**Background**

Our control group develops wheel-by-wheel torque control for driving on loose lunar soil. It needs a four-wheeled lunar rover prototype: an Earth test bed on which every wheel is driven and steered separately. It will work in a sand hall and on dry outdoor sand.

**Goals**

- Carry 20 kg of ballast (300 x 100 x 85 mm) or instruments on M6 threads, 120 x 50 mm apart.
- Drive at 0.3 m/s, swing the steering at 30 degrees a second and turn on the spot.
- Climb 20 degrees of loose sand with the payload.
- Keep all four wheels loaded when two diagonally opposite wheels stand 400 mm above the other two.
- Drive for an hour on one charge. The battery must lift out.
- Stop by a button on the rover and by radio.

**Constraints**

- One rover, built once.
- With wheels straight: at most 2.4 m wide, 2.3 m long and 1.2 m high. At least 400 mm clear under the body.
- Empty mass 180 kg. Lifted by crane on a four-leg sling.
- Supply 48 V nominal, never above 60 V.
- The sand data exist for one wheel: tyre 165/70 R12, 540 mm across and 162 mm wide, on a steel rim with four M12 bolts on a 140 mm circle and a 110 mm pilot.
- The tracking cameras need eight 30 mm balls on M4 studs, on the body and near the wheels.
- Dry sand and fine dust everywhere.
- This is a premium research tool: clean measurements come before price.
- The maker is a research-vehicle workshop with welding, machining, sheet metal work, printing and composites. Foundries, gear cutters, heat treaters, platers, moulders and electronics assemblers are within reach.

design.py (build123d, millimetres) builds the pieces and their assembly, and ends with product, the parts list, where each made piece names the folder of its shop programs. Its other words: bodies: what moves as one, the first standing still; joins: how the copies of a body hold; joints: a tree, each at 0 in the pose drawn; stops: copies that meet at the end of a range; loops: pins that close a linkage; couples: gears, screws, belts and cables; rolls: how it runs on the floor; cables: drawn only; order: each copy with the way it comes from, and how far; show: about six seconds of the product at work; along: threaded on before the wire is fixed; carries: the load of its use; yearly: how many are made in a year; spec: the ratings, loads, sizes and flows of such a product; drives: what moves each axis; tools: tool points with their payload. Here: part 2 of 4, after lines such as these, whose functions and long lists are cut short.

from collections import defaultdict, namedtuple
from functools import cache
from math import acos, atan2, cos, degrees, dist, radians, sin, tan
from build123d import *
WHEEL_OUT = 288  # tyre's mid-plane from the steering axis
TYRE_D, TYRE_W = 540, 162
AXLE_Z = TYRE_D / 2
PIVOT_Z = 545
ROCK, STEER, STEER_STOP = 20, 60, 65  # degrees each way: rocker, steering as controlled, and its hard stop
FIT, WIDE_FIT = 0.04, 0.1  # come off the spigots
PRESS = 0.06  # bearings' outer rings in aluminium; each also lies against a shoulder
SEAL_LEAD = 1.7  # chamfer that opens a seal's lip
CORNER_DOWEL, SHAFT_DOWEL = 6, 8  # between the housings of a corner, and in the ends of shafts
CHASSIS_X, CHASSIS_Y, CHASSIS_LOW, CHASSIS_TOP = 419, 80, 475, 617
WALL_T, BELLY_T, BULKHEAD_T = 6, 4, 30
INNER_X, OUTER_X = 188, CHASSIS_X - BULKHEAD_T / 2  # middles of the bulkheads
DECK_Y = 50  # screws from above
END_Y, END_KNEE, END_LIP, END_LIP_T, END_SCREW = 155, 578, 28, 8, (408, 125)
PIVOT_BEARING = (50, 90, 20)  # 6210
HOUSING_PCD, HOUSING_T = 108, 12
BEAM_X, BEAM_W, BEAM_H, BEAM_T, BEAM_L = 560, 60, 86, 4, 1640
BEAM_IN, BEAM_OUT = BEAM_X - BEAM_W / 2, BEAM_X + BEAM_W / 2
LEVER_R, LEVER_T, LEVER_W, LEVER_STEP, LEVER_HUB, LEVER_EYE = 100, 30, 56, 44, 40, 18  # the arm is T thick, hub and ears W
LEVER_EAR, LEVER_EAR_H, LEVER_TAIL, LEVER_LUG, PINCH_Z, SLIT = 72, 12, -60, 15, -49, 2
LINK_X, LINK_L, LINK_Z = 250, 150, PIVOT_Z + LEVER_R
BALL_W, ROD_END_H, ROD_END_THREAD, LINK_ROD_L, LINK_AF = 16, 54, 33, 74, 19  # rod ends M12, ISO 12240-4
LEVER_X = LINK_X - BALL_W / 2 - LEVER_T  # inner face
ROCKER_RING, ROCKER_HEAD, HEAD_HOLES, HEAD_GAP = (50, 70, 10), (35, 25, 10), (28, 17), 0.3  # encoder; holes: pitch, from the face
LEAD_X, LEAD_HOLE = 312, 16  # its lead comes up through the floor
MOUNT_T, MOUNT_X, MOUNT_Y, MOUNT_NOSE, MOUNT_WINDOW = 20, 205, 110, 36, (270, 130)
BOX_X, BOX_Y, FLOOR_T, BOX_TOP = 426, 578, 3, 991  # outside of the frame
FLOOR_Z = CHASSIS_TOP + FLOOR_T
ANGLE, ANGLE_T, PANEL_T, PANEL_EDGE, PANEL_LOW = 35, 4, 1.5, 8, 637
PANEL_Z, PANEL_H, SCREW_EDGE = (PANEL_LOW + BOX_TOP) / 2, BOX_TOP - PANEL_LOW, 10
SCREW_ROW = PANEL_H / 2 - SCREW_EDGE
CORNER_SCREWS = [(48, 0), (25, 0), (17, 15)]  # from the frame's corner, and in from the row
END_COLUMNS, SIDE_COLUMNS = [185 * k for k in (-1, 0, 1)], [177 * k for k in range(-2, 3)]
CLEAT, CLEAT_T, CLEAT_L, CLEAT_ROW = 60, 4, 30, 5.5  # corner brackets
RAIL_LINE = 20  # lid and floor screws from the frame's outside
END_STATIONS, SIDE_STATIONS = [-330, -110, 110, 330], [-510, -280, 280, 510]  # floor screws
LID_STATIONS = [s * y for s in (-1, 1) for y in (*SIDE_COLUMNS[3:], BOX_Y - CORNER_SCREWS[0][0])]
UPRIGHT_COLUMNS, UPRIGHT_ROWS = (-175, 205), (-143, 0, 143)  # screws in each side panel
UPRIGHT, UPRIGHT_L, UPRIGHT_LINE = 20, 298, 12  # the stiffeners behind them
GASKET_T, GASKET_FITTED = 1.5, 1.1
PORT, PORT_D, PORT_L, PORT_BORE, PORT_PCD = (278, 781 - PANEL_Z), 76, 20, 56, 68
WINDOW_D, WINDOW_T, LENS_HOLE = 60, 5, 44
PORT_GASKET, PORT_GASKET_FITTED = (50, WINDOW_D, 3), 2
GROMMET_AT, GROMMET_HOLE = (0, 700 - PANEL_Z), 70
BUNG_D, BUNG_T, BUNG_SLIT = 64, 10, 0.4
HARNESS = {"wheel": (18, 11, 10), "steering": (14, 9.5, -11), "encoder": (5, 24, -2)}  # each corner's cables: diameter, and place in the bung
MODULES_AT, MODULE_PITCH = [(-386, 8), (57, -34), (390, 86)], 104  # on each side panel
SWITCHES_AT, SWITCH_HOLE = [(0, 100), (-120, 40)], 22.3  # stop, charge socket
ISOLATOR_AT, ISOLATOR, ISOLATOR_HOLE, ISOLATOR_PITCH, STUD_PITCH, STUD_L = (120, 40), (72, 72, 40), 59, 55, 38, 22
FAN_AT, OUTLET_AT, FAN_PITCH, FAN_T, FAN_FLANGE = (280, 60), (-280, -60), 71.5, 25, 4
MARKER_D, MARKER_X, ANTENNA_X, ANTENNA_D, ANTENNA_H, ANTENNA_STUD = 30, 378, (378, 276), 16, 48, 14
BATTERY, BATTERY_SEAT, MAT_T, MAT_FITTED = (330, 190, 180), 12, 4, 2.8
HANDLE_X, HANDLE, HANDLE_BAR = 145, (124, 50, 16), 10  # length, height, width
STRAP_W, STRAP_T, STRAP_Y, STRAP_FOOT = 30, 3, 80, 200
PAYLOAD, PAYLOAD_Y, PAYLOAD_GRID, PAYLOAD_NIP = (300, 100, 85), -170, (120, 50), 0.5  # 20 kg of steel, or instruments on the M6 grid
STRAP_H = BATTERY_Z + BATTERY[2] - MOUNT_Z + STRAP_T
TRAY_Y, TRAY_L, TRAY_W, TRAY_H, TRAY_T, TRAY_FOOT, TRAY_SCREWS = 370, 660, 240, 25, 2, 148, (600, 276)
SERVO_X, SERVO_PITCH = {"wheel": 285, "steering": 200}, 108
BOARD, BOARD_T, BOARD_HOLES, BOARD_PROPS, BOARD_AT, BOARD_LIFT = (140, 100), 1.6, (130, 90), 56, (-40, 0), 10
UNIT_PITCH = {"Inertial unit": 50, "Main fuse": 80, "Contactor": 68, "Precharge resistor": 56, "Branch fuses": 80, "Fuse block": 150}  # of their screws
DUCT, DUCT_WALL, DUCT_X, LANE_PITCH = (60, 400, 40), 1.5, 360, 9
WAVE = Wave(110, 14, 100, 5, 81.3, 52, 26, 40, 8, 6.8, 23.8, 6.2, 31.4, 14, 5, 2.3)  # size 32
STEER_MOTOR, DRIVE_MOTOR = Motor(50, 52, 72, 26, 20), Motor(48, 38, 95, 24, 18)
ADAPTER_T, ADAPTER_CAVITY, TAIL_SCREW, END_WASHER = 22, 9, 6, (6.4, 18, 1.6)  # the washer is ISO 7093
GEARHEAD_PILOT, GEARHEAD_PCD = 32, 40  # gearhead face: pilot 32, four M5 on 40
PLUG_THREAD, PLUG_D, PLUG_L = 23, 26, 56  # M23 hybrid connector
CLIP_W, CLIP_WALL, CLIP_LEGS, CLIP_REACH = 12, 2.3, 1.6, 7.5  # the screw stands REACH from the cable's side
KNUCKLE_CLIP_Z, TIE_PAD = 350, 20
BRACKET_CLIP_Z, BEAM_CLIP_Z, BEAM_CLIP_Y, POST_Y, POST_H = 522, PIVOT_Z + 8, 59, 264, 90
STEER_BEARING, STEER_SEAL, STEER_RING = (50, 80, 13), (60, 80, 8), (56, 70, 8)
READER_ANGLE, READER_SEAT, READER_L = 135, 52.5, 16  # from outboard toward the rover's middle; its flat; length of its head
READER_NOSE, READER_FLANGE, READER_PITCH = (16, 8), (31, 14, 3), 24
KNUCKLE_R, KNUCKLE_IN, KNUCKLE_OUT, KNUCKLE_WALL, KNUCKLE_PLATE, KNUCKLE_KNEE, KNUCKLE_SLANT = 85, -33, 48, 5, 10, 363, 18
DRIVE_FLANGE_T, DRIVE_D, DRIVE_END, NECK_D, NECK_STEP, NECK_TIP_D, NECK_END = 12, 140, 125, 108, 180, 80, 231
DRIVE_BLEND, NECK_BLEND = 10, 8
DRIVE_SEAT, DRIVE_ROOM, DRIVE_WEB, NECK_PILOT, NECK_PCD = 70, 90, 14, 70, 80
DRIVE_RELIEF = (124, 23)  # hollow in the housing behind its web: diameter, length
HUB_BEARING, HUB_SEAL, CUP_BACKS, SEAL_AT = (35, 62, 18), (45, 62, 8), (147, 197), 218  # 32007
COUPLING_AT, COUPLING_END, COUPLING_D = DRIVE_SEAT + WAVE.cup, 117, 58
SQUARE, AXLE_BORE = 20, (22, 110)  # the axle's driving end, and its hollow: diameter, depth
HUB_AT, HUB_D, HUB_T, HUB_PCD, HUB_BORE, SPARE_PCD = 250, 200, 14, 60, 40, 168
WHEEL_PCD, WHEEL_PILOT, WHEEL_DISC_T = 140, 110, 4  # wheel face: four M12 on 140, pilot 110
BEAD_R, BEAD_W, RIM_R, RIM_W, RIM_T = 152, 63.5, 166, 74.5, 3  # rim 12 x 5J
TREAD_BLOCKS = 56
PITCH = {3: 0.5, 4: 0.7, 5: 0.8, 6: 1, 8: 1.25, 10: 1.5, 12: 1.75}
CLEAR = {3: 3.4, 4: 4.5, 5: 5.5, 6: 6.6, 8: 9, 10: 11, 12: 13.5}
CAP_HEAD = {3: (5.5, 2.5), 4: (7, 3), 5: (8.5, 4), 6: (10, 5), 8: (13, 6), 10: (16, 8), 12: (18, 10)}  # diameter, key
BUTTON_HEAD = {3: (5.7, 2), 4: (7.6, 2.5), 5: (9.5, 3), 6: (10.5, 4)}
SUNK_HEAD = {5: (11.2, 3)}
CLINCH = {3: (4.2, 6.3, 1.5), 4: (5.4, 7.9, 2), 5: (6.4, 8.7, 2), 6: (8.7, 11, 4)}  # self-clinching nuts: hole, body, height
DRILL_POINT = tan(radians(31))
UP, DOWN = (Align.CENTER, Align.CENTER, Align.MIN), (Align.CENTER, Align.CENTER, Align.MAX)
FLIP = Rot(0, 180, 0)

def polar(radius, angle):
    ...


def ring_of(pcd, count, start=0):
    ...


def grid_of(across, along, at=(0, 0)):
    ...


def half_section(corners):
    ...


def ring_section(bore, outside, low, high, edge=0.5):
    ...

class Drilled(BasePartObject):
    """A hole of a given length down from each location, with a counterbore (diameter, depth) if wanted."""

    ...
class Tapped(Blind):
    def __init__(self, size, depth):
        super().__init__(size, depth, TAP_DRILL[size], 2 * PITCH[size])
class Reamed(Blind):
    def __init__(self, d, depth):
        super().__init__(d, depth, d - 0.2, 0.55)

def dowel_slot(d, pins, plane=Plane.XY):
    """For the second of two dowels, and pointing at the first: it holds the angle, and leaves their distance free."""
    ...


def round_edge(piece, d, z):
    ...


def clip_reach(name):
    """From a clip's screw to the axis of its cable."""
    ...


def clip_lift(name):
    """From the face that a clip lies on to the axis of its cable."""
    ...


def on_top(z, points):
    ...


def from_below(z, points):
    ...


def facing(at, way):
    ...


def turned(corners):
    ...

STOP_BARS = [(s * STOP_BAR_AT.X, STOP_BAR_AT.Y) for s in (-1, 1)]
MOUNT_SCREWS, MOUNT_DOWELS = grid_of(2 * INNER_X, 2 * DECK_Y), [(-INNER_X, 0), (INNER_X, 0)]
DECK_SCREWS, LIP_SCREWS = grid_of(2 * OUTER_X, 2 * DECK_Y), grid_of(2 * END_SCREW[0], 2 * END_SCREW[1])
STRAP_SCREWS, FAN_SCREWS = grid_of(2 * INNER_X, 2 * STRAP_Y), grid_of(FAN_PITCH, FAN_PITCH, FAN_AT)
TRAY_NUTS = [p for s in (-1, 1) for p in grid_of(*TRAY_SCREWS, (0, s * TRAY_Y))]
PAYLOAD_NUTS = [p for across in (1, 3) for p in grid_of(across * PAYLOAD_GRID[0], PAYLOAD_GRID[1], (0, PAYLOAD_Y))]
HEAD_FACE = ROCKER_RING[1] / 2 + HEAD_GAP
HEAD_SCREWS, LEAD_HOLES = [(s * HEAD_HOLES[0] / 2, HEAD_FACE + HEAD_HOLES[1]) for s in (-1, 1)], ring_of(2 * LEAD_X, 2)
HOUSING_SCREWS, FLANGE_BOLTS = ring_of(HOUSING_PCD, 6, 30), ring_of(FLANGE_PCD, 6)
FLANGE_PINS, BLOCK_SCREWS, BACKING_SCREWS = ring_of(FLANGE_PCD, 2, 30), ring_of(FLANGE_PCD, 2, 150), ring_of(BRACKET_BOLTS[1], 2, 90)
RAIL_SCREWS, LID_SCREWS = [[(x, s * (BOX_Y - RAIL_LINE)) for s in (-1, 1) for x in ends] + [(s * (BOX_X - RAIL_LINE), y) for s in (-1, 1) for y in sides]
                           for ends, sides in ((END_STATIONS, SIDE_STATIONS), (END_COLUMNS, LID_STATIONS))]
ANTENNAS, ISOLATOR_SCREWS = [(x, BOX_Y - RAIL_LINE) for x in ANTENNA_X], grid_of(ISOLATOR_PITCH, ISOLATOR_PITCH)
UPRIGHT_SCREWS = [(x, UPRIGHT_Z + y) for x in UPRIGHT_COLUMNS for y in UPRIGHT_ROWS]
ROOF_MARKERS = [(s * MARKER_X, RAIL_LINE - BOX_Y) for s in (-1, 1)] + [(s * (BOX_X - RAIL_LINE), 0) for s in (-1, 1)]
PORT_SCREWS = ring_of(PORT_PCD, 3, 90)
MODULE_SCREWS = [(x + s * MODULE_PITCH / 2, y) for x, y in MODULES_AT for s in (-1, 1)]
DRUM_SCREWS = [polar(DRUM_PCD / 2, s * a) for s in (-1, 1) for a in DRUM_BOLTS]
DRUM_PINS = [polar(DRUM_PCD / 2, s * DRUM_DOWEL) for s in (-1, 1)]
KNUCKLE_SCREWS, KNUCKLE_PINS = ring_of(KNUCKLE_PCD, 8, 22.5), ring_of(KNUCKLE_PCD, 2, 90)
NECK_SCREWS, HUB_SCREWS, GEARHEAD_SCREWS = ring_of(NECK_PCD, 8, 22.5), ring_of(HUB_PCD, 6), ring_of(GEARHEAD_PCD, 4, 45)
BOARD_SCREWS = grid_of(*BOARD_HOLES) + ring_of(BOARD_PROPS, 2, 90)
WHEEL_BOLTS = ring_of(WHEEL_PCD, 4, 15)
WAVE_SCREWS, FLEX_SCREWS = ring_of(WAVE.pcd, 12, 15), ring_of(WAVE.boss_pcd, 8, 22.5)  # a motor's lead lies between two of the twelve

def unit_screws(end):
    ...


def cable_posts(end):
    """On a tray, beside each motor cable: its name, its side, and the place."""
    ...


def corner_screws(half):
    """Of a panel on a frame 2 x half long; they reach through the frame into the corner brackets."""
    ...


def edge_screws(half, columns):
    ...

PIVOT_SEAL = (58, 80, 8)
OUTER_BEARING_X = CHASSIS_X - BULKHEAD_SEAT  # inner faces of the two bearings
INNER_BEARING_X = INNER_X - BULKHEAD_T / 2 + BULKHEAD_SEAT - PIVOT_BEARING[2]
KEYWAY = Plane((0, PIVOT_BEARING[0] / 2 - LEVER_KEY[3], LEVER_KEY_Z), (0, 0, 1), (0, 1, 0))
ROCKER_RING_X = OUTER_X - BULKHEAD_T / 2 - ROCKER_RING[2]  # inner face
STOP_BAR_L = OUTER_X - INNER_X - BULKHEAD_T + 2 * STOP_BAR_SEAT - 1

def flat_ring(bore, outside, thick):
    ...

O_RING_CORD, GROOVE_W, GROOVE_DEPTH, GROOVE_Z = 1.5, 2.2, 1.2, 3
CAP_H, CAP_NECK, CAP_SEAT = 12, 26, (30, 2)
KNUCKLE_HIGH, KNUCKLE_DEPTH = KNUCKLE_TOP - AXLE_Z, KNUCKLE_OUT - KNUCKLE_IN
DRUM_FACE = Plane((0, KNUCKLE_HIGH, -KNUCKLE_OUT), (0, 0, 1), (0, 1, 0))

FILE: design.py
def make_knuckle():
    """The wheel's axis is z, with the outboard face at z = 0 and y up."""
    knee, inner = KNUCKLE_KNEE - AXLE_Z, KNUCKLE_R - KNUCKLE_WALL
    with BuildPart() as knuckle:
        with BuildSketch():
            Circle(KNUCKLE_R)
            Rectangle(2 * KNUCKLE_R, KNUCKLE_HIGH, align=(Align.CENTER, Align.MIN))
        extrude(amount=-KNUCKLE_DEPTH)
        with BuildSketch(Plane.XY.offset(-KNUCKLE_PLATE)) as hollow:
            Circle(inner)
            Rectangle(2 * inner, KNUCKLE_HIGH - KNUCKLE_PLATE, align=(Align.CENTER, Align.MIN))
            fillet(hollow.vertices().group_by(Axis.Y)[-1], 10.5)
        extrude(amount=-KNUCKLE_DEPTH, mode=Mode.SUBTRACT)
        split(bisect_by=Plane((0, knee, -KNUCKLE_DEPTH), z_dir=(0, sin(radians(KNUCKLE_SLANT)), cos(radians(KNUCKLE_SLANT)))))
        Hole(WAVE.od / 2 + 0.25)
        for points, d in ((KNUCKLE_SCREWS, CLEAR[6]), (KNUCKLE_PINS[:1], CORNER_DOWEL)):
            with Locations(points):
                Drilled(d, KNUCKLE_PLATE)
        extrude(dowel_slot(CORNER_DOWEL, KNUCKLE_PINS), -KNUCKLE_PLATE, mode=Mode.SUBTRACT)
        for points, d in ((DRUM_SCREWS, CLEAR[8]), (DRUM_PINS[:1], CORNER_DOWEL)):
            with Locations(DRUM_FACE), Locations(points):
                Drilled(d, KNUCKLE_PLATE)
        extrude(dowel_slot(CORNER_DOWEL, DRUM_PINS, DRUM_FACE), -KNUCKLE_PLATE, mode=Mode.SUBTRACT)
        with Locations([facing((s * KNUCKLE_R, KNUCKLE_CLIP_Z - AXLE_Z, -KNUCKLE_OUT), (s, 0, 0)) for s in (-1, 1)]):  # for the cable clip of either hand
            Drilled(CLEAR[5], KNUCKLE_WALL)
    return knuckle.part


DRIVE_L, SPLINE_SEAT = DRIVE_END - KNUCKLE_OUT, DRIVE_SEAT - KNUCKLE_OUT
DRIVE_HOUSING = [(WAVE.od, 0, 1), (2 * KNUCKLE_R, 0, 0.5), (2 * KNUCKLE_R, DRIVE_FLANGE_T, 1), (DRIVE_D, DRIVE_FLANGE_T), (DRIVE_D, DRIVE_L, 4), (NECK_PILOT, DRIVE_L, 0.5),
                 (NECK_PILOT, DRIVE_L - DRIVE_WEB), (DRIVE_ROOM, DRIVE_L - DRIVE_WEB), (DRIVE_ROOM, SPLINE_SEAT), (WAVE.od, SPLINE_SEAT)]


def make_drive_housing():
    with BuildPart() as housing:
        revolve(half_section(DRIVE_HOUSING), Axis.Z)
        fillet(round_edge(housing, DRIVE_D, DRIVE_FLANGE_T), DRIVE_BLEND)
        with Locations((0, 0, DRIVE_L - DRIVE_WEB)):
            Drilled(*DRIVE_RELIEF)
        with Locations(from_below(0, KNUCKLE_SCREWS)):
            Tapped(6, 12)
        with Locations(from_below(0, KNUCKLE_PINS)):
            Reamed(CORNER_DOWEL, 8)
        with Locations(from_below(SPLINE_SEAT, WAVE_SCREWS)):
            Tapped(WAVE.screw, 11)
        with Locations(on_top(DRIVE_L, NECK_SCREWS)):
            Drilled(CLEAR[5], DRIVE_WEB)
    return housing.part


NECK_L, NECK_BORE, CUP_IN, CUP_OUT = NECK_END - DRIVE_END, HUB_BEARING[1] - PRESS, CUP_BACKS[0] - DRIVE_END, CUP_BACKS[1] - DRIVE_END
HUB_NECK = [(NECK_BORE, -6, 0.8), (NECK_PILOT - FIT, -6, 0.8), (NECK_PILOT - FIT, 0), (NECK_D, 0, 0.5), (NECK_D, NECK_STEP - DRIVE_END, 3), (NECK_TIP_D, NECK_STEP - DRIVE_END), (NECK_TIP_D, NECK_L, 0.5),
            (NECK_BORE, NECK_L, 0.8), (NECK_BORE, CUP_OUT), (55, CUP_OUT), (55, CUP_IN), (NECK_BORE, CUP_IN)]


def make_hub_neck():
    with BuildPart() as neck:
        revolve(half_section(HUB_NECK), Axis.Z)
        fillet(round_edge(neck, NECK_TIP_D, NECK_STEP - DRIVE_END), NECK_BLEND)
        with Locations(from_below(0, NECK_SCREWS)):
            Tapped(5, 13)
    return neck.part


AXLE_TIP, AXLE_STEP = COUPLING_AT - WAVE.boss_t + 0.8 - HUB_AT, COUPLING_END - HUB_AT
CONE_OUT, LABYRINTH, AXLE_FLANGE = CUP_BACKS[1] + HUB_BEARING[2] - HUB_AT, NECK_END - 4 - HUB_AT, NECK_END + 1 - HUB_AT
AXLE = [(0, AXLE_TIP), (WAVE.bore - FIT, AXLE_TIP, 3.2), (WAVE.bore - FIT, AXLE_STEP), (HUB_BEARING[0], AXLE_STEP, 1.2), (HUB_BEARING[0], CONE_OUT), (HUB_SEAL[0], CONE_OUT, SEAL_LEAD), (HUB_SEAL[0], LABYRINTH),
        (HUB_BEARING[1] - 2, LABYRINTH, 0.5), (HUB_BEARING[1] - 2, AXLE_FLANGE), (NECK_TIP_D, AXLE_FLANGE, 0.5), (NECK_TIP_D, 0, 0.5), (HUB_BORE - FIT, 0), (HUB_BORE - FIT, 6, 0.8), (0, 6)]
AXLE_THREAD = (HUB_BEARING[0], 1.5, AXLE_STEP, AXLE_STEP + 14)


def make_axle():
    """The flange meets the hub disc at z = 0; M35 x 1.5 behind the coupling's shoulder. The square's corners centre the flexspline."""
    (d, depth), top = AXLE_BORE, AXLE[-1][1]
    with BuildPart() as axle:
        revolve(half_section(AXLE), Axis.Z)
        revolve(half_section([(0, top), (d, top), (d, top - depth), (0, top - depth - d / 2 * DRILL_POINT)]), Axis.Z, mode=Mode.SUBTRACT)
        with Locations(HUB_SCREWS):
            Tapped(8, 12)
        with Locations(from_below(AXLE_TIP, [(0, 0)])):
            Tapped(6, 11)
        with BuildSketch(Plane.XY.offset(AXLE_STEP)):
            Circle(HUB_BEARING[0] / 2)
            Rectangle(SQUARE - FIT, SQUARE - FIT, mode=Mode.SUBTRACT)
        extrude(amount=AXLE_TIP - AXLE_STEP, mode=Mode.SUBTRACT)
    return axle.part


COUPLING_L = COUPLING_END - COUPLING_AT
COUPLING = [(SQUARE - 0.5, 0), (COUPLING_D, 0, (COUPLING_D - WAVE.boss) / 2), (COUPLING_D, COUPLING_L, 0.5), (SQUARE - 0.5, COUPLING_L)]


def make_coupling():
    """It drives the axle's square, bedded in retaining compound so that it has no play; its screw holes take a puller."""
    with BuildPart() as hub:
        revolve(half_section(COUPLING), Axis.Z)
        with Locations(from_below(0, FLEX_SCREWS)):
            Tapped(WAVE.boss_screw, 12.5)
        Box(SQUARE, SQUARE, COUPLING_L, align=UP, mode=Mode.SUBTRACT)
    return hub.part


HUB_RECESS = (94, 10)  # diameter, and the web that is left
HUB_DISC = [(HUB_BORE, 0, 0.5), (HUB_D, 0, 1), (HUB_D, HUB_T, 1), (WHEEL_PILOT - 0.2, HUB_T), (WHEEL_PILOT - 0.2, HUB_T + 6, 1), (HUB_RECESS[0], HUB_T + 6, 1),
            (HUB_RECESS[0], HUB_RECESS[1]), (HUB_BORE, HUB_RECESS[1], 0.5)]


def make_hub_disc():
    with BuildPart() as disc:
        revolve(half_section(HUB_DISC), Axis.Z)
        with Locations(HUB_SCREWS):
            Hole(CLEAR[8] / 2)
        with Locations(WHEEL_BOLTS):
            Hole(6)
        with Locations(ring_of(SPARE_PCD, 12)):  # spare holes
            Hole(CLEAR[8] / 2)
    return disc.part


# ======== Box ========
def make_floor():
    with BuildPart() as floor:
        with BuildSketch():
            Rectangle(2 * BOX_X, 2 * BOX_Y)
            for points, d in ((RAIL_SCREWS, CLEAR[4]), (LIP_SCREWS, CLEAR[6]), (MOUNT_SCREWS + DECK_SCREWS + MOUNT_DOWELS, CLEAR[8]), (LEAD_HOLES, LEAD_HOLE),
                              (TRAY_NUTS, CLINCH[5][0]), (PAYLOAD_NUTS, CLINCH[6][0])):
                with Locations(points):
                    Circle(d / 2, mode=Mode.SUBTRACT)
            with Locations(ring_of(2 * LINK_X - 20, 2)):  # for the levers
                RectangleRounded(68, 120, 8, mode=Mode.SUBTRACT)
        extrude(amount=FLOOR_T)
    return floor.part


def angle_section(leg, wall):
    return Face(Wire.make_polygon([(0, 0), (leg, 0), (leg, wall), (wall, wall), (wall, leg), (0, leg)]))


def rail(half, columns, row, flat_holes):
    """An angle along x, with its flat leg along y and the panel's leg along z."""
    with BuildPart() as bar:
        extrude(Plane.YZ * angle_section(ANGLE, ANGLE_T), half - ANGLE, both=True)
        for stations, d in ((columns, 4), ([s * (half - CORNER_SCREWS[0][0]) for s in (-1, 1)], CLEAR[4])):
            with Locations([facing((x, 0, row), (0, -1, 0)) for x in stations]):
                Drilled(d, ANGLE_T)
        for stations, y, d in flat_holes:
            with Locations(from_below(0, [(x, y) for x in stations])):
                Drilled(d, ANGLE_T)
    return bar.part


LOW_ROW = PANEL_LOW + SCREW_EDGE - FLOOR_Z


def make_lower_end_rail():
    return rail(BOX_X, END_COLUMNS, LOW_ROW, [(END_STATIONS, RAIL_LINE, 4)])


def make_upper_end_rail():
    return rail(BOX_X, END_COLUMNS, SCREW_EDGE, [(END_COLUMNS + [-MARKER_X, MARKER_X], RAIL_LINE, 4)])


def make_antenna_rail():
    """The rear wall's upper rail; the antennas stay on it when the lid comes off."""
    return rail(BOX_X, END_COLUMNS, SCREW_EDGE, [(END_COLUMNS, RAIL_LINE, 4), (ANTENNA_X, RAIL_LINE, 10.5)])


def make_lower_side_rail():
    return rail(BOX_Y, SIDE_COLUMNS, LOW_ROW, [(SIDE_STATIONS, RAIL_LINE, 4), ([-DECK_Y, DECK_Y], BOX_X - OUTER_X, CLEAR[8]), ([-END_SCREW[1], END_SCREW[1]], BOX_X - END_SCREW[0], CLEAR[6])])


def make_upper_side_rail():
    return rail(BOX_Y, SIDE_COLUMNS, SCREW_EDGE, [(LID_STATIONS + [0], RAIL_LINE, 4)])


def on_both_legs(points):
    return [place for back, z in points for place in (facing((back, 0, z), (0, -1, 0)), facing((0, back, z), (-1, 0, 0)))]


def make_post():
    middle = PANEL_Z - FLOOR_Z
    with BuildPart() as post:
        extrude(angle_section(ANGLE, ANGLE_T), BOX_TOP - FLOOR_Z)
        with Locations(on_both_legs([(back, middle + s * (SCREW_ROW - inward)) for back, inward in CORNER_SCREWS[1:] for s in (-1, 1)])):
            Drilled(CLEAR[4], ANGLE_T)
        with Locations(on_both_legs([(CORNER_SCREWS[2][0], middle)])):
            Drilled(4, ANGLE_T)
    return post.part


def make_corner_bracket():
    with BuildPart() as bracket:
        extrude(angle_section(CLEAT, CLEAT_T), CLEAT_L)
        with Locations(on_both_legs([(back - ANGLE_T, CLEAT_ROW + inward) for back, inward in CORNER_SCREWS])):
            Drilled(4, CLEAT_T)
    return bracket.part


def make_upright():
    """Stiffens a side panel, which lies on y = 0."""
    with BuildPart() as upright:
        extrude(angle_section(UPRIGHT, ANGLE_T), UPRIGHT_L / 2, both=True)
        with Locations([facing((UPRIGHT_LINE, 0, z), (0, -1, 0)) for z in UPRIGHT_ROWS]):
            Drilled(4, ANGLE_T)
    return upright.part


def panel(half, columns, holes, slots=()):
    with BuildPart() as sheet:
        with BuildSketch():
            RectangleRounded(2 * (half - PANEL_EDGE), PANEL_H, 1)
            for points, d in ((corner_screws(half) + edge_screws(half, columns), CLEAR[4]), *holes):
                with Locations(points):
                    Circle(d / 2, mode=Mode.SUBTRACT)
            if slots:
                with Locations(slots):
                    SlotOverall(60, 5, mode=Mode.SUBTRACT)
        extrude(amount=PANEL_T)
    return sheet.part


def make_front_panel():
    return panel(BOX_X, END_COLUMNS, [([PORT], LENS_HOLE), ([(PORT[0] + x, PORT[1] + y) for x, y in PORT_SCREWS], CLEAR[4])])


def make_rear_panel():
    vents = [(x, y + 9 * k) for x, y in (FAN_AT, OUTLET_AT) for k in range(-3, 4)]
    screws = FAN_SCREWS + grid_of(ISOLATOR_PITCH, ISOLATOR_PITCH, ISOLATOR_AT)
    return panel(BOX_X, END_COLUMNS, [(SWITCHES_AT, SWITCH_HOLE), ([ISOLATOR_AT], ISOLATOR_HOLE), (screws, CLEAR[4])], vents)


def make_side_panel():
    return panel(BOX_Y, SIDE_COLUMNS, [([GROMMET_AT], GROMMET_HOLE), (MODULE_SCREWS + UPRIGHT_SCREWS, CLEAR[4])])


def make_lid():
    with BuildPart() as lid:
        with BuildSketch():
            RectangleRounded(2 * (BOX_X + PANEL_T), 2 * (BOX_Y + PANEL_T), 4)
            for points, d in ((LID_SCREWS + ROOF_MARKERS, CLEAR[4]), (ANTENNAS, ANTENNA_D + 2)):
                with Locations(points):
                    Circle(d / 2, mode=Mode.SUBTRACT)
        extrude(amount=PANEL_T)
    return lid.part


def make_lid_gasket():
    with BuildPart() as gasket:
        with BuildSketch():
            Rectangle(2 * BOX_X, 2 * BOX_Y)
            RectangleRounded(2 * (BOX_X - ANGLE), 2 * (BOX_Y - ANGLE), 5, mode=Mode.SUBTRACT)
            for points, d in ((LID_SCREWS + ROOF_MARKERS, 5), (ANTENNAS, ANTENNA_D)):
                with Locations(points):
                    Circle(d / 2, mode=Mode.SUBTRACT)
        extrude(amount=GASKET_T)
    return gasket.part


WINDOW_SEAT = PORT_GASKET_FITTED + WINDOW_T
PORT_BEZEL = [(WINDOW_D + 0.4, 0), (PORT_D, 0), (PORT_D, PORT_L, 1.5), (PORT_BORE + 4, PORT_L), (PORT_BORE, PORT_L - 8), (PORT_BORE, WINDOW_SEAT), (WINDOW_D + 0.4, WINDOW_SEAT)]


def make_port_bezel():
    with BuildPart() as bezel:
        revolve(half_section(PORT_BEZEL), Axis.Z)
        with Locations(from_below(0, PORT_SCREWS)):
            Tapped(4, 12)
    return bezel.part


def make_port_window():
    with BuildPart() as window:
        Cylinder(WINDOW_D / 2, WINDOW_T, align=UP)
    return window.part


def make_port_gasket():
    return flat_ring(*PORT_GASKET)


def make_harness_bung():
    """Six cables go in through its slits; the side grommet squeezes it shut on them."""
    with BuildPart() as bung:
        with BuildSketch():
            Circle(BUNG_D / 2)
            for d, x, y in HARNESS.values():
                with Locations([Pos(s * x, y) * Rot(0, 0, degrees(atan2(y, s * x))) for s in (-1, 1)]):
                    Circle(d / 2, mode=Mode.SUBTRACT)
                    Rectangle(BUNG_D / 2, BUNG_SLIT, align=(Align.MIN, Align.CENTER), mode=Mode.SUBTRACT)
        extrude(amount=BUNG_T)
    return bung.part


def hat_section(half, foot, height, t):
    """Sheet folded to a hat, inside radius one thickness: half is the crown's outside, foot the brim's tip."""
    with BuildSketch() as hat:
        Polygon((-foot, 0), (t - half, 0), (t - half, height - t), (half - t, height - t), (half - t, 0), (foot, 0), (foot, t), (half, t), (half, height), (-half, height), (-half, t), (-foot, t), align=None)
        for bends, radius in (([(half - t, 0), (half, height)], 2 * t), ([(half, t), (half - t, height - t)], t)):
            fillet([v for v in hat.vertices() if any(dist((abs(v.X), v.Y), bend) < 0.01 for bend in bends)], radius)
    return hat.sketch


BATTERY_STRAP = (BATTERY[0] / 2 + 0.5 + STRAP_T, STRAP_FOOT, STRAP_H, STRAP_T)
PAYLOAD_STRAP = (PAYLOAD[0] / 2 + 0.5 + STRAP_T, STRAP_FOOT, PAYLOAD[2] - PAYLOAD_NIP + STRAP_T, STRAP_T)


def strap(section, pitch):
    with BuildPart() as band:
        extrude(Plane.XZ * hat_section(*section), STRAP_W / 2, both=True)
        with Locations(on_top(STRAP_T, ring_of(pitch, 2))):
            Drilled(CLEAR[6] + 0.4, STRAP_T)
    return band.part


def make_battery_strap():
    return strap(BATTERY_STRAP, 2 * INNER_X)


def make_payload_strap():
    """A little lower than the ballast, which it presses on the floor."""
    return strap(PAYLOAD_STRAP, 3 * PAYLOAD_GRID[0])


def make_battery_mat():
    with BuildPart() as mat:
        with BuildSketch():
            RectangleRounded(BATTERY[0] - 2, BATTERY[1] - 2, 10)
            RectangleRounded(*MOUNT_WINDOW, 15, mode=Mode.SUBTRACT)
        extrude(amount=MAT_T)
    return mat.part


STANDOFFS = [(BOARD_AT[0] + x, BOARD_AT[1] + y) for x, y in BOARD_SCREWS]


def tray(end, *more):
    with BuildPart() as sheet:
        extrude(Plane.YZ * hat_section(TRAY_W / 2, TRAY_FOOT, TRAY_H, TRAY_T), TRAY_L / 2, both=True)
        with Locations(on_top(TRAY_T, grid_of(*TRAY_SCREWS))):
            Drilled(CLEAR[5] + 0.5, TRAY_T)
        for points, size in ((unit_screws(end), 4), ([at for *_, at in cable_posts(end)], 5), *more):
            with Locations(on_top(TRAY_H, points)):
                Drilled(CLINCH[size][0], TRAY_T)
    return sheet.part


def make_front_tray():
    return tray("front", (STANDOFFS, 3))


def make_rear_tray():
    return tray("rear")


def make_controller_board():
    with BuildPart() as board:
        with BuildSketch():
            Rectangle(*BOARD)
            with Locations(BOARD_SCREWS):
                Circle(1.6, mode=Mode.SUBTRACT)
        extrude(amount=BOARD_T)
    return board.part


# ======== Bought parts ========
def hexagon(across_flats, z=0):
    return Plane.XY.offset(z) * Face(Wire.make_polygon(ring_of(across_flats / cos(radians(30)), 6)))


def shank(size, length):
    tip = min(0.12 * size, 0.6)
    return [(0, -length), (size, -length, tip), (size, 0)]


@cache
def make_cap_screw(size, length):
    head, key = CAP_HEAD[size]
    with BuildPart() as screw:
        revolve(half_section([*shank(size, length), (head, 0), (head, size, 0.1 * size), (0, size)]), Axis.Z)
        extrude(hexagon(key, size), -0.55 * size, mode=Mode.SUBTRACT)
    return screw.part


@cache
def make_button_screw(size, length):
    (head, key), high = BUTTON_HEAD[size], 0.55 * size
    with BuildPart() as screw:
        revolve(half_section([*shank(size, length), (head, 0), (head, 0.15 * high), (0.85 * head, 0.55 * high), (1.25 * key, high), (0, high)]), Axis.Z)
        extrude(hexagon(key, high), -0.6 * high, mode=Mode.SUBTRACT)
    return screw.part


def make_sunk_screw(size, length):
    head, key = SUNK_HEAD[size]
    with BuildPart() as screw:
        revolve(half_section([*shank(size, length)[:2], (size, (size - head) / 2), (head, 0), (0, 0)]), Axis.Z)
        extrude(hexagon(key), -0.45 * size, mode=Mode.SUBTRACT)
    return screw.part


def make_wheel_bolt():
    with BuildPart() as bolt:
        revolve(half_section([*shank(12, 20), (0, 0)]), Axis.Z)
        extrude(hexagon(18), 7.5)
    return bolt.part


@cache
def make_nut(size, across_flats, high):
    with BuildPart() as nut:
        extrude(hexagon(across_flats), high)
        Hole(size / 2)
    return nut.part


def make_nylon_nut(size, across_flats, body, high):
    with BuildPart() as nut:
        extrude(hexagon(across_flats), body)
        revolve(half_section([(0, body), (0.94 * across_flats, body), (0.8 * across_flats, high), (0, high)]), Axis.Z)
        Hole(size / 2)
    return nut.part


def make_clinch_nut(size):
    hole, body, high = CLINCH[size]
    return turned([(size, -0.9), (hole, -0.9), (hole, 0), (body, 0), (body, high), (size, high)])


@cache
def make_dowel(d, length):
    return turned([(0, 0), (d, 0, 0.1 * d), (d, length, 0.1 * d), (0, length)])

@cache
def make_ring(bore, outside, wide):
    return turned(ring_section(bore, outside, 0, wide, 0.2))


def make_lock_nut(size, outside, wide):
    """GUK nut, with its bearing face on z = 0 and a nylon ring rolled into its crown."""
    body = wide - 3
    with BuildPart() as nut:
        revolve(half_section([(size, 0), (size + 9, 0), (outside, 2.5), (outside, body, 0.5), (outside - 6, body), (outside - 6, wide, 1), (size, wide)]), Axis.Z)
        with PolarLocations(outside / 2, 4):
            Box(5, 6, body, align=UP, mode=Mode.SUBTRACT)
    return nut.part


def make_key(width, height, length, depth):
    """Square-ended parallel key along x, standing on z = 0."""
    with BuildPart() as key:
        Box(length, width, height, align=UP)
        chamfer(key.edges(), 0.5)
    return key.part


def make_outer_ring(bore, outside, wide):
    return turned(ring_section(outside - 0.27 * (outside - bore), outside, 0, wide))


def make_inner_ring(bore, outside, wide):
    """With its balls and seals, which lie a little below the faces."""
    land, rim = bore + 0.27 * (outside - bore), outside - 0.27 * (outside - bore) - 0.1
    return turned([(bore, 0, 0.5), (land, 0), (land, 0.8), (rim, 0.8), (rim, wide - 0.8), (land, wide - 0.8), (land, wide), (bore, wide, 0.5)])


def make_roller_outer_ring():
    _, outside, wide = STEER_BEARING
    return turned([(64.8, 0), (outside, 0, 0.6), (outside, wide, 0.6), (64.8, wide), (64.8, 10), (71.8, wide / 2), (64.8, 3)])


def make_roller_inner_ring():
    bore, _, wide = STEER_BEARING
    return turned([(bore, 0, 0.6), (63.8, 0), (63.8, 3), (64.4, 3), (71.4, wide / 2), (64.4, 10), (63.8, 10), (63.8, wide), (bore, wide, 0.6)])


def make_taper_cup():
    return turned([(51, 0), (HUB_BEARING[1], 0, 1), (HUB_BEARING[1], 14, 0.3), (58.5, 14)])


def make_taper_cone():
    bore, _, wide = HUB_BEARING
    return turned([(bore, 0, 0.3), (43, 0), (43, 1.5), (51.7, 1.5), (58.4, 14), (50, 16), (48, wide), (bore, wide, 1)])


def make_lip_seal(bore, outside, wide):
    return turned([(bore + 3, 0), (outside, 0, 0.5), (outside, wide, 0.5), (outside - 4, wide), (outside - 4, 2.2), (bore + 6, 2.2), (bore + 6, wide - 1), (bore + 3, wide - 1), (bore, wide - 2.3), (bore + 3, 2.2)])


def make_o_ring():
    with BuildPart() as ring:
        Torus((WAVE.od - O_RING_CORD) / 2, O_RING_CORD / 2)
    return ring.part


def make_grommet(hole, bore, flange, sheet, lip):
    """For a wall from z = 0 to sheet."""
    return turned([(bore, -lip, 1.5), (flange, -lip, lip / 3), (flange, 0), (hole, 0), (hole, sheet), (flange, sheet), (flange, sheet + lip, lip / 3), (bore, sheet + lip, 1.5)])


def make_tie_mount():
    """Sticks on z = 0, and takes a tie for the lead of an instrument."""
    with BuildPart() as mount:
        Box(TIE_PAD, TIE_PAD, 2, align=UP)
        Box(10, 10, 5, align=UP)
        with Locations((0, 0, 2)):
            Box(10, 5, 1.6, align=UP, mode=Mode.SUBTRACT)
    return mount.part


def make_cable_clip(name):
    """Drawn shut: its legs lie on z = 0 round the screw, and the cable runs along y."""
    d, reach = HARNESS[name][0], clip_reach(name)
    with BuildPart() as clip:
        with BuildSketch(Plane.XZ):
            with Locations((reach, 0)):
                Rectangle(reach + CLIP_W / 2, CLIP_LEGS, align=(Align.MAX, Align.MIN))
            with Locations((reach, clip_lift(name))):
                Circle(d / 2 + CLIP_WALL)
                Circle(d / 2, mode=Mode.SUBTRACT)
        extrude(amount=CLIP_W / 2, both=True)
        fillet(clip.edges().filter_by(Axis.Z).group_by(Axis.X)[0], 0.4 * CLIP_W)
        Hole(5.3 / 2)
    return clip.part


def make_cable_duct():
    """With its lid on."""
    width, length, high = DUCT
    with BuildPart() as duct:
        with BuildSketch(Plane.XZ), Locations((0, high / 2)):
            Rectangle(width, high)
            Rectangle(width - 2 * DUCT_WALL, high - 2 * DUCT_WALL, mode=Mode.SUBTRACT)
        extrude(amount=length / 2, both=True)
    return duct.part


def make_circular_spline():
    with BuildPart() as ring:
        revolve(half_section(ring_section(WAVE.pitch_d + 0.1, WAVE.od, 0, WAVE.w)), Axis.Z)
        with Locations(WAVE_SCREWS):
            Hole(CLEAR[WAVE.screw] / 2)
    return ring.part


def make_flexspline():
    d, low = WAVE.pitch_d - 0.4, -WAVE.cup
    with BuildPart() as cup:
        revolve(half_section([(WAVE.bore, low), (WAVE.boss, low), (WAVE.boss, low + 0.5), (d - 0.8, low + 0.5, 2.5), (d - 0.8, -1), (d, 0), (d, WAVE.w), (d - 2.4, WAVE.w),
                              (d - 2.4, low + 1.3, 2), (WAVE.boss, low + 1.3), (WAVE.boss, low + WAVE.boss_t), (WAVE.bore, low + WAVE.boss_t)]), Axis.Z)
        with Locations(FLEX_SCREWS):
            Hole(CLEAR[WAVE.boss_screw] / 2)
    return cup.part


def make_wave_generator():
    d, top = WAVE.pitch_d - 3, WAVE.w
    with BuildPart() as plug:
        revolve(half_section([(WAVE.shaft, 0), (d, 0, 0.4), (d, top, 0.4), (d - 4, top), (d - 4, top - 3), (d - 12, top - 3), (d - 12, top), (WAVE.hub_d, top), (WAVE.hub_d, top + WAVE.hub), (WAVE.shaft, top + WAVE.hub)]), Axis.Z)
        Box(WAVE.key, WAVE.shaft / 2 + WAVE.key_depth, top + WAVE.hub, align=(Align.CENTER, Align.MIN, Align.MIN), mode=Mode.SUBTRACT)
    return plug.part


def make_gearhead(motor):
    """Its face is z = 0, and the shaft points to +z."""
    with BuildPart() as head:
        revolve(half_section([(0, -motor.head), (motor.d, -motor.head, 0.4), (motor.d, 0, 0.4), (GEARHEAD_PILOT - FIT, 0), (GEARHEAD_PILOT - FIT, 2.5, 0.3), (18.1, 2.5), (18.1, -20), (0, -20)]), Axis.Z)
        with Locations(GEARHEAD_SCREWS):
            Drilled(5, 10)
    return head.part


def motor_length(motor):
    return motor.head + motor.motor + motor.brake + motor.encoder


def can(d, start, length):
    return [(0, -start - length), (d, -start - length, 0.4), (d, -start, 0.4), (0, -start)]


def make_motor(motor):
    return turned(can(motor.d, motor.head, motor.motor))


def make_brake(motor):
    return turned(can(motor.d, motor.head + motor.motor, motor.brake))


def plug_place(lead):
    _, (r, z), (dr, dz), length = lead
    return facing((r + dr * length, 0, z + dz * length), (dr, 0, dz))


def make_encoder(motor, lead):
    """The motor's tail, with its short lead and the socket for the harness."""
    with BuildPart() as tail:
        revolve(half_section(can(motor.d, motor_length(motor) - motor.encoder, motor.encoder)), Axis.Z)
        if motor is STEER_MOTOR:
            with Locations((0, 0, -motor_length(motor))):
                Cylinder(CAP_SEAT[0] / 2, CAP_SEAT[1], align=DOWN)
        neck = Edge.make_three_point_arc(*[(r, 0, z) for r, z in lead[0]])
        sweep(Face(Wire.make_circle(4.5, Plane(neck @ 0, z_dir=neck % 0))), neck)
        with Locations(plug_place(lead)):
            Cylinder(PLUG_D / 2, lead[3], align=DOWN)
            Cylinder(PLUG_THREAD / 2, 8, align=UP)
    return tail.part


MOTOR_FACE = WAVE.w + ADAPTER_T  # above the circular spline's seat


def make_motor_shaft():
    """With its key, and a tapped end."""
    collar = ADAPTER_T - WAVE.hub
    with BuildPart() as shaft:
        revolve(half_section([(0, -19.9), (18, -19.9), (18, collar), (WAVE.shaft, collar), (WAVE.shaft, MOTOR_FACE, 0.4), (0, MOTOR_FACE)]), Axis.Z)
        with Locations((0, 0, collar + 1)):
            Box(WAVE.key, WAVE.shaft / 2 + WAVE.key_depth - 0.2, MOTOR_FACE - collar - 2, align=(Align.CENTER, Align.MIN, Align.MIN))
        with Locations((0, 0, MOTOR_FACE)):
            Drilled(TAIL_SCREW, 13)
    return shaft.part


def make_motor_plug():
    """Its ring nut at z = 0, and the cable's gland at the far end."""
    ring = PLUG_D + 2
    return turned([(PLUG_THREAD, 0), (ring, 0, 0.8), (ring, 16, 0.8), (PLUG_D, 16), (PLUG_D, PLUG_L - 12), (ring, PLUG_L - 12, 0.8), (ring, PLUG_L, 1.5), (0, PLUG_L), (0, 9), (PLUG_THREAD, 9)])


def make_steering_reader():
    """Its flange lies on z = 0; the flat nose spans both tracks of the ring, and the window keeps it square to them."""
    with BuildPart() as reader:
        with BuildSketch():
            SlotOverall(*READER_NOSE)
        extrude(amount=STEER_RING[1] / 2 + HEAD_GAP - READER_SEAT)
        Box(*READER_FLANGE, align=UP)
        Box(READER_NOSE[0], READER_FLANGE[1], READER_L, align=UP)
        with Locations(ring_of(READER_PITCH, 2)):
            Hole(CLEAR[3] / 2)
    return reader.part


def make_rocker_reader():
    """Hangs under z = 0, with the ring's axis at the origin."""
    with BuildPart() as reader:
        with Locations((0, HEAD_FACE)):
            Box(*ROCKER_HEAD, align=(Align.CENTER, Align.MIN, Align.MAX))
        with Locations(HEAD_SCREWS):
            Hole(CLEAR[3] / 2)
    return reader.part


def make_rocker_ring():
    """Its hub reaches to the outer bearing."""
    (bore, outside, wide), hub = ROCKER_RING, OUTER_BEARING_X - ROCKER_RING_X
    return turned([(bore + FIT, 0, 0.3), (outside, 0, 0.2), (outside, wide, 0.2), (PIVOT_SEAL[0], wide), (PIVOT_SEAL[0], hub), (bore + FIT, hub, 0.3)])


def make_rod_end():
    """The ball's bore is y, and the stud points to -z."""
    with BuildPart() as body:
        Cylinder(16, 12, rotation=(90, 0, 0))
        revolve(half_section([(0, -ROD_END_H), (12, -ROD_END_H, 1), (12, ROD_END_THREAD - ROD_END_H), (11.6, -13), (0, -13)]), Axis.Z)
        Sphere(11.15, mode=Mode.SUBTRACT)
    return body.part


def make_rod_end_ball():
    with BuildPart() as ball:
        Sphere(11.1)
        Box(24, BALL_W, 24, mode=Mode.INTERSECT)
        Cylinder(6, BALL_W, rotation=(90, 0, 0), mode=Mode.SUBTRACT)
    return ball.part


def make_eye_bolt():
    with BuildPart() as bolt:
        revolve(half_section([*shank(10, 17), (25, 0), (25, 3.6), (6, 8), (0, 8)]), Axis.Z)
        with Locations((0, 0, 22.5)):
            Torus(17.5, 5, rotation=(90, 0, 0))
    return bolt.part


def make_marker():
    with BuildPart() as marker:
        revolve(half_section([*shank(4, 7), (16, 0), (16, 2), (10, 4), (0, 4)]), Axis.Z)
        with Locations((0, 0, MARKER_D / 2 + 2)):
            Sphere(MARKER_D / 2)
    return marker.part


def make_antenna():
    return turned([*shank(10, ANTENNA_STUD), (ANTENNA_D, 0), (ANTENNA_D, 6), (ANTENNA_D - 2, 6), (ANTENNA_D - 2, ANTENNA_H, 2), (0, ANTENNA_H)])


def make_rim():
    """Its mid-plane is z = 0, with +z outboard."""
    seat, face = BEAD_R - RIM_T / 2, HUB_AT + HUB_T - WHEEL_OUT
    lip = [(RIM_R - RIM_T / 2, RIM_W - RIM_T / 2), (RIM_R - 4, BEAD_W + RIM_T / 2), (seat, BEAD_W + RIM_T / 2), (seat, 42)]
    barrel = FilletPolyline(*lip, (135, 32), (133, 22), (133, -10), (144, -22), *[(r, -z) for r, z in lip[::-1]], radius=3.5)
    disc = FilletPolyline((WHEEL_PILOT / 2 - 3, face + 2), (102, face + 2), (110, face + 16), (122, face + 16), (130, face + 24), (130, face + 38), radius=3)
    with BuildPart() as rim:
        for line, thick in ((barrel, RIM_T), (disc, WHEEL_DISC_T)):
            revolve(Plane.XZ * Face(Wire(line.edges()).offset_2d(thick / 2)), Axis.Z)
        Hole(WHEEL_PILOT / 2)
        with Locations(WHEEL_BOLTS):
            Hole(CLEAR[12] / 2)
        with BuildSketch(Plane.XY.offset(face + 25)), PolarLocations(116, 8):  # vents
            SlotOverall(26, 9, rotation=90)
        extrude(amount=-15, mode=Mode.SUBTRACT)
        with Locations(facing((*polar(141, 60), 35.5), (*polar(-0.5, 60), 0.85))):  # valve
            Cylinder(5, 30, align=UP)
    return rim.part


def make_tyre():
    crown, half = TYRE_D / 2, TYRE_W / 2
    wall = [(RIM_R + 1, RIM_W - 5), (178, half - 4), (208, half), (240, half - 3), (257, half - 11), (crown - 4, half - 28), (crown, 0)]
    lining = [(BEAD_R, BEAD_W - 13), (176, half - 14), (208, half - 7), (241, half - 14), (crown - 17, half - 35), (crown - 13, 0)]
    with BuildPart() as tyre:
        with BuildSketch(Plane.XZ):
            with BuildLine():
                Polyline(lining[0], (BEAD_R, BEAD_W - 2), (BEAD_R + 2, BEAD_W), (RIM_R - 3, BEAD_W), wall[0])
                Spline(wall, tangents=((1, 1), (0, -1)))
                Spline(lining, tangents=((1, 0.7), (0, -1)))
                Line(wall[-1], lining[-1])
            make_face()
            mirror(about=Plane.XZ)
            with Locations([(crown, z) for z in (-42, -14, 14, 42)]):
                Rectangle(14, 5, mode=Mode.SUBTRACT)
        revolve(axis=Axis.Z)
        for start, z, length, lean in ((0, 64, 38, 0), (0.5, -64, 38, 0), (0.5, 28, 30, 20), (0, -28, 30, 20)):  # cross grooves
            with PolarLocations(crown, TREAD_BLOCKS, start * 360 / TREAD_BLOCKS), Locations(Pos(0, 0, z) * Rot(lean, 0, 0)):
                Box(12 if lean else 28, 3, length, mode=Mode.SUBTRACT)
    return tyre.part


# ---- Electrical units
BATTERY_POLE = (110, 0)


def make_battery():
    with BuildPart() as pack:
        with BuildSketch():
            RectangleRounded(*BATTERY[:2], 10)
        extrude(amount=BATTERY[2])
        fillet(pack.edges().group_by(Axis.Z)[-1], 4)
        with Locations(on_top(BATTERY[2], ring_of(2 * BATTERY_POLE[0], 2))):
            Cylinder(12, 12, align=UP)
        length, high, wide = HANDLE
        with BuildSketch([Plane.YZ.offset(s * HANDLE_X).shift_origin((s * HANDLE_X, 0, BATTERY[2])) for s in (-1, 1)]):  # carrying handles
            RectangleRounded(length, 2 * high, 2 * HANDLE_BAR)
            RectangleRounded(length - 2 * HANDLE_BAR, 2 * (high - HANDLE_BAR), HANDLE_BAR, mode=Mode.SUBTRACT)
        extrude(amount=wide / 2, both=True)
    return pack.part


def footed(width, pitch, high, terminals):
    """A unit on a 3 mm foot, held by two screws along y, with terminals (x, y, width, length) on top."""
    with BuildPart() as unit:
        Box(width, pitch + 12, 3, align=UP)
        Box(width, pitch - 12, high, align=UP)
        with Locations((0, -pitch / 2), (0, pitch / 2)):
            Hole(CLEAR[4] / 2)
        for x, y, w, l in terminals:
            with Locations((x, y, high)):
                Box(w, l, TERMINAL_H, align=UP)
    return unit.part


TERMINAL_H, SERVO_H, SERVO_SOCKETS = 10, 30, {"motor": (0, -34, 44, 20), "sensor": (-18, 0, 16, 12), "bus": (18, 0, 16, 12), "supply": (0, 36, 22, 14)}
UNIT_H = {"Inertial unit": 22, "Main fuse": 24, "Contactor": 58, "Precharge resistor": 16, "Branch fuses": 24, "Fuse block": 30}
UNIT_W = {"Inertial unit": 40, "Main fuse": 30, "Contactor": 56, "Precharge resistor": 28, "Branch fuses": 44, "Fuse block": 90}
TERMINALS = {"Inertial unit": [(0, 0, 14, 10)], "Main fuse": [(0, s * 24, 20, 14) for s in (-1, 1)], "Contactor": [(-16, 8, 14, 24), (16, 8, 14, 24), (0, -20, 16, 10)],
             "Precharge resistor": [(0, s * 16, 8, 6) for s in (-1, 1)],
             "Branch fuses": [(x, s * 24, 10, 12) for s in (-1, 1) for x in (-14, 0, 14)],  # charge, converter, shunt
             "Fuse block": [(s * 30, y, 20, 14) for s in (-1, 1) for y in (-45, -20, 5, 30)] + [(s * 22, 56, 36, 14) for s in (-1, 1)]}  # eight ways, plus, minus


def make_servo_drive():
    return footed(70, SERVO_PITCH, SERVO_H, SERVO_SOCKETS.values())


def make_tray_unit(name):
    return footed(UNIT_W[name], UNIT_PITCH[name], UNIT_H[name], TERMINALS[name])


MODULE = (130, 60, 28)


def make_module():
    """Screwed to a panel at z = 0 from outside, with its sockets on the upper edge."""
    with BuildPart() as unit:
        Box(*MODULE, align=DOWN)
        with Locations(ring_of(MODULE_PITCH, 2)):
            Drilled(4, 10)
        with Locations((0, MODULE[1] / 2 + 4, -MODULE[2] / 2)):
            Box(110, 8, 14)
        with Locations((0, 0, -MODULE[2])), GridLocations(1, 10, 1, 5):  # cooling ribs
            Box(MODULE[0], 4, 6, mode=Mode.SUBTRACT)
    return unit.part


SWITCH_DEPTH = 47


def panel_unit(head):
    """Goes through a 22 mm panel hole from outside (IEC 60947-5-1); its head stands on z = 0."""
    return turned([(0, -SWITCH_DEPTH), (20, -SWITCH_DEPTH, 1), (20, -14), (22, -14), (22, 0), *head])


def make_stop_button():
    return panel_unit([(29.5, 0), (29.5, 11, 1), (18, 11), (18, 20), (40, 20, 1), (40, 30), (34, 36.5), (21, 39), (0, 39)])


def make_isolator():
    """Screwed behind the panel at z = 0, with its knob through it; rubber boots cover its two M10 studs."""
    with BuildPart() as switch:
        with BuildSketch():
            RectangleRounded(*ISOLATOR[:2], 6)
        extrude(amount=-ISOLATOR[2])
        Cylinder((ISOLATOR_HOLE - 1) / 2, 6, align=UP)
        Box(12, 52, 22, align=UP)
        with Locations(on_top(-ISOLATOR[2], ring_of(STUD_PITCH, 2))):
            Cylinder(12, STUD_L, align=DOWN)
        with Locations(ISOLATOR_SCREWS):
            Drilled(4, 10)
    return switch.part


def make_charge_socket():
    return panel_unit([(30, 0), (30, 16, 1), (20, 16), (20, 6), (0, 6)])


def make_fan():
    with BuildPart() as fan:
        with BuildSketch(Plane.XY, Plane.XY.offset(FAN_FLANGE - FAN_T)):
            RectangleRounded(80, 80, 3.5)
            with Locations(grid_of(FAN_PITCH, FAN_PITCH)):
                Circle(4.3 / 2, mode=Mode.SUBTRACT)
        extrude(amount=-FAN_FLANGE)
        Cylinder(39.8, FAN_T, align=DOWN)
        Drilled(76.4, FAN_T)
        Cylinder(17.5, FAN_T, align=DOWN)
        with PolarLocations(0, 2, angular_range=180), Locations((0, 0, -FAN_T)):  # struts
            Box(78, 4, 3, align=UP)
        with PolarLocations(26, 7), Locations(Pos(0, 0, -11) * Rot(40, 0, 0)):  # blades
            Box(21, 1.5, 18)
    return fan.part


def make_outlet_filter():
    """Sticks by its rim behind the panel at z = 0, over the outlet's slots."""
    with BuildPart() as mat:
        Box(80, 80, 5, align=DOWN)
    return mat.part


CAMERA_L = 70


def make_camera():
    with BuildPart() as camera:
        revolve(half_section([(0, -3), (36, -3), (36, 0), (PORT_D + 2, 0), (PORT_D + 2, -3), (44, -3), (44, -30), (0, -30)]), Axis.Z)
        with Locations((0, 0, -30)):
            Box(40, 40, CAMERA_L - 30, align=DOWN)
        with Locations(PORT_SCREWS):
            Drilled(CLEAR[4], 3)
    return camera.part


STANDOFF, CABLE_POST = (3, 5.5, BOARD_LIFT, 6), (5, 8, POST_H, 10)


def make_standoff(size, across_flats, high, stud):
    neck, corners = 1.5 * PITCH[size], across_flats / cos(radians(30)) + 0.15
    with BuildPart() as post:
        revolve(half_section([(0, -stud), (size, -stud, 0.3), (size, -neck), (size - 1.3 * PITCH[size], -neck), (size - 1.3 * PITCH[size], 0), (corners, 0, 0.44), (corners, high, 0.44), (0, high)]), Axis.Z)
        extrude(Rot(0, 0, 30) * hexagon(across_flats), high, both=True, mode=Mode.INTERSECT)
        with Locations((0, 0, high)):
            Drilled(size, stud)
    return post.part


# ======== Where each copy goes, in the order of assembly ========
PLACES, BODIES, JOINS, GROUPS = defaultdict(list), defaultdict(list), [], []
X, Y, Z = Vector(1, 0, 0), Vector(0, 1, 0), Vector(0, 0, 1)
HOME = Location()
ALONG_X = Plane((0, 0, 0), (0, 1, 0), (1, 0, 0)).location  # z outboard, y up


def point(frame, *at):
    return [round(v, 3) for v in (frame * Pos(*at)).position]


def way(frame, direction):
    return [round(v, 4) for v in (frame * Pos(direction)).position - frame.position]


class Bench:
    """Builds one group in a frame of its own: places its copies and notes the steps."""

    def __init__(self, name, frame, body):
        self.name, self.frame, self.body, self.steps = name, frame, body, []

    def place(self, piece, places, body=None):
        names = []
        for at in places if isinstance(places, list) else [places]:
            PLACES[piece].append(self.frame * at)
            names.append(f"{piece}-{len(PLACES[piece])}")
        BODIES[body or self.body] += names
        return names

    def step(self, names, come=None, travel=80, **how):
        self.steps.append({"put": names, **({"from": way(self.frame, come), "travel": travel} if come else {}), **how})
        return names

    def put(self, piece, places=HOME, come=None, travel=80, body=None, into=None, join="press", **how):
        names = self.step(self.place(piece, places, body), come, travel, **how)
        JOINS.extend([name, into[0], join] for name in names if into)
        return names

    def screw(self, piece, places, travel=80, body=None):
        """Each comes along its own axis."""
        return self.put(piece, places, Vector(way(places[0], Z)), travel, body)

    def bearing(self, name, place, come, travel, outer_body, inner_body, housing=None, shaft=None):
        outer, inner = self.place(f"{name} outer ring", place, outer_body), self.place(f"{name} inner ring", place, inner_body)
        JOINS.extend([ring[0], seat[0], "press"] for ring, seat in ((outer, housing), (inner, shaft)) if seat)
        return self.step(outer + inner, come, travel)

    def clip(self, name, at, out, to_cable, come=None):
        """Lays a cable clip on a face that looks out, round its screw hole; gives the place on top of its legs."""
        place = Plane(at, to_cable, out).location
        self.put(f"{name.capitalize()} cable clip", place, come or out, 40)
        return place * Pos(0, 0, CLIP_LEGS)

    def take(self, other, come=None, travel=150):
        GROUPS.append({"group": other.name, "steps": other.steps})
        self.step([f"@{other.name}"], come, travel)


JOINTS, COUPLES, DRIVES, STOPS, LOOPS, WHEELS, CABLES = [], [], [], [], [], [], []
SIDES = {"left": HOME, "right": Rot(0, 0, 180)}


def hinge(name, on, moves, frame, **more):
    JOINTS.append({"name": name, "type": "hinge", "on": on, "moves": moves, "at": point(frame, 0, 0, 0), "axis": way(frame, Z), **more})


def build_pivot(side):
    """Shaft, bearings, bulkheads and lever of one rocker; z runs outboard from the rover's middle."""
    frame, rocker = SIDES[side] * Pos(0, 0, PIVOT_Z) * ALONG_X, f"{side} rocker"
    housing, outer, inner, pivot = (Bench(f"{side} {name}", frame, "chassis") for name in ("pivot housing", "outer bulkhead", "inner bulkhead", "pivot"))
    face = CHASSIS_X + WALL_T
    cap = housing.put("Pivot housing", Pos(0, 0, face))
    housing.put("Pivot seal", Pos(0, 0, face + 6) * FLIP, -Z, into=cap)
    seat = outer.put("Bulkhead", Pos(0, 0, CHASSIS_X))
    outer.bearing("Pivot bearing", Pos(0, 0, OUTER_BEARING_X), Z, 60, "chassis", rocker, seat)
    outer.put("End plate", Pos(0, 0, CHASSIS_X), Z)
    outer.take(housing, Z, 60)
    outer.screw("Pivot housing screw", on_top(face + HOUSING_T - 6.5, HOUSING_SCREWS))
    outer.put("Rocker reader", Pos(0, 0, OUTER_X - BULKHEAD_T / 2), -Z)
    outer.screw("Rocker reader screw", from_below(OUTER_X - BULKHEAD_T / 2 - ROCKER_HEAD[2], HEAD_SCREWS))
    seat = inner.put("Bulkhead", Pos(0, 0, INNER_X - BULKHEAD_T / 2) * FLIP)
    inner.bearing("Pivot bearing", Pos(0, 0, INNER_BEARING_X), -Z, 60, "chassis", rocker, seat)
    shaft = pivot.put("Pivot shaft", Pos(0, 0, BEAM_IN), body=rocker)
    pivot.put("Dowel 8x24", on_top(BEAM_IN - 12, FLANGE_PINS), Z, body=rocker, into=shaft)
    pivot.take(outer, -Z, 300)
    pivot.put("Rocker encoder ring", Pos(0, 0, ROCKER_RING_X), -Z, 260, rocker)
    pivot.put("Pivot spacer", Pos(0, 0, LEVER_X + LEVER_W), -Z, 240, rocker)
    pivot.put("Lever key", Pos(0, 0, BEAM_IN) * KEYWAY.location, Y, body=rocker)
    lever = pivot.put("Rocker lever", Pos(0, 0, LEVER_X), -Z, 120, rocker, shaft, "clamp")
    pivot.put("Lever spacer", Pos(0, 0, INNER_BEARING_X + PIVOT_BEARING[2]), -Z, body=rocker)
    pivot.screw("Pinch screw", [facing((LEVER_LUG, PINCH_Z, LEVER_X + LEVER_W / 2), X)], body=rocker)
    for at, angle in zip(STOP_BARS, (ROCK, -ROCK) if side == "left" else (-ROCK, ROCK)):
        bar = pivot.put("Stop bar", Pos(*at, (INNER_X + OUTER_X - STOP_BAR_L) / 2), -Z, 220)
        bush = pivot.put("Stop bush", Pos(*at, INNER_X + BULKHEAD_T / 2), -Z, 90, into=bar)
        STOPS.append({"joint": rocker, "at": angle, "between": lever + bush})
    pivot.take(inner, -Z, 80)
    pivot.screw("Pivot lock nut", [Pos(0, 0, INNER_BEARING_X) * FLIP], body=rocker)
    hinge(rocker, "chassis", rocker, Pos(way(frame, Z * BEAM_X)) * Pos(0, 0, PIVOT_Z) * ALONG_X, range=[-ROCK, ROCK], holds_by="load")
    return pivot
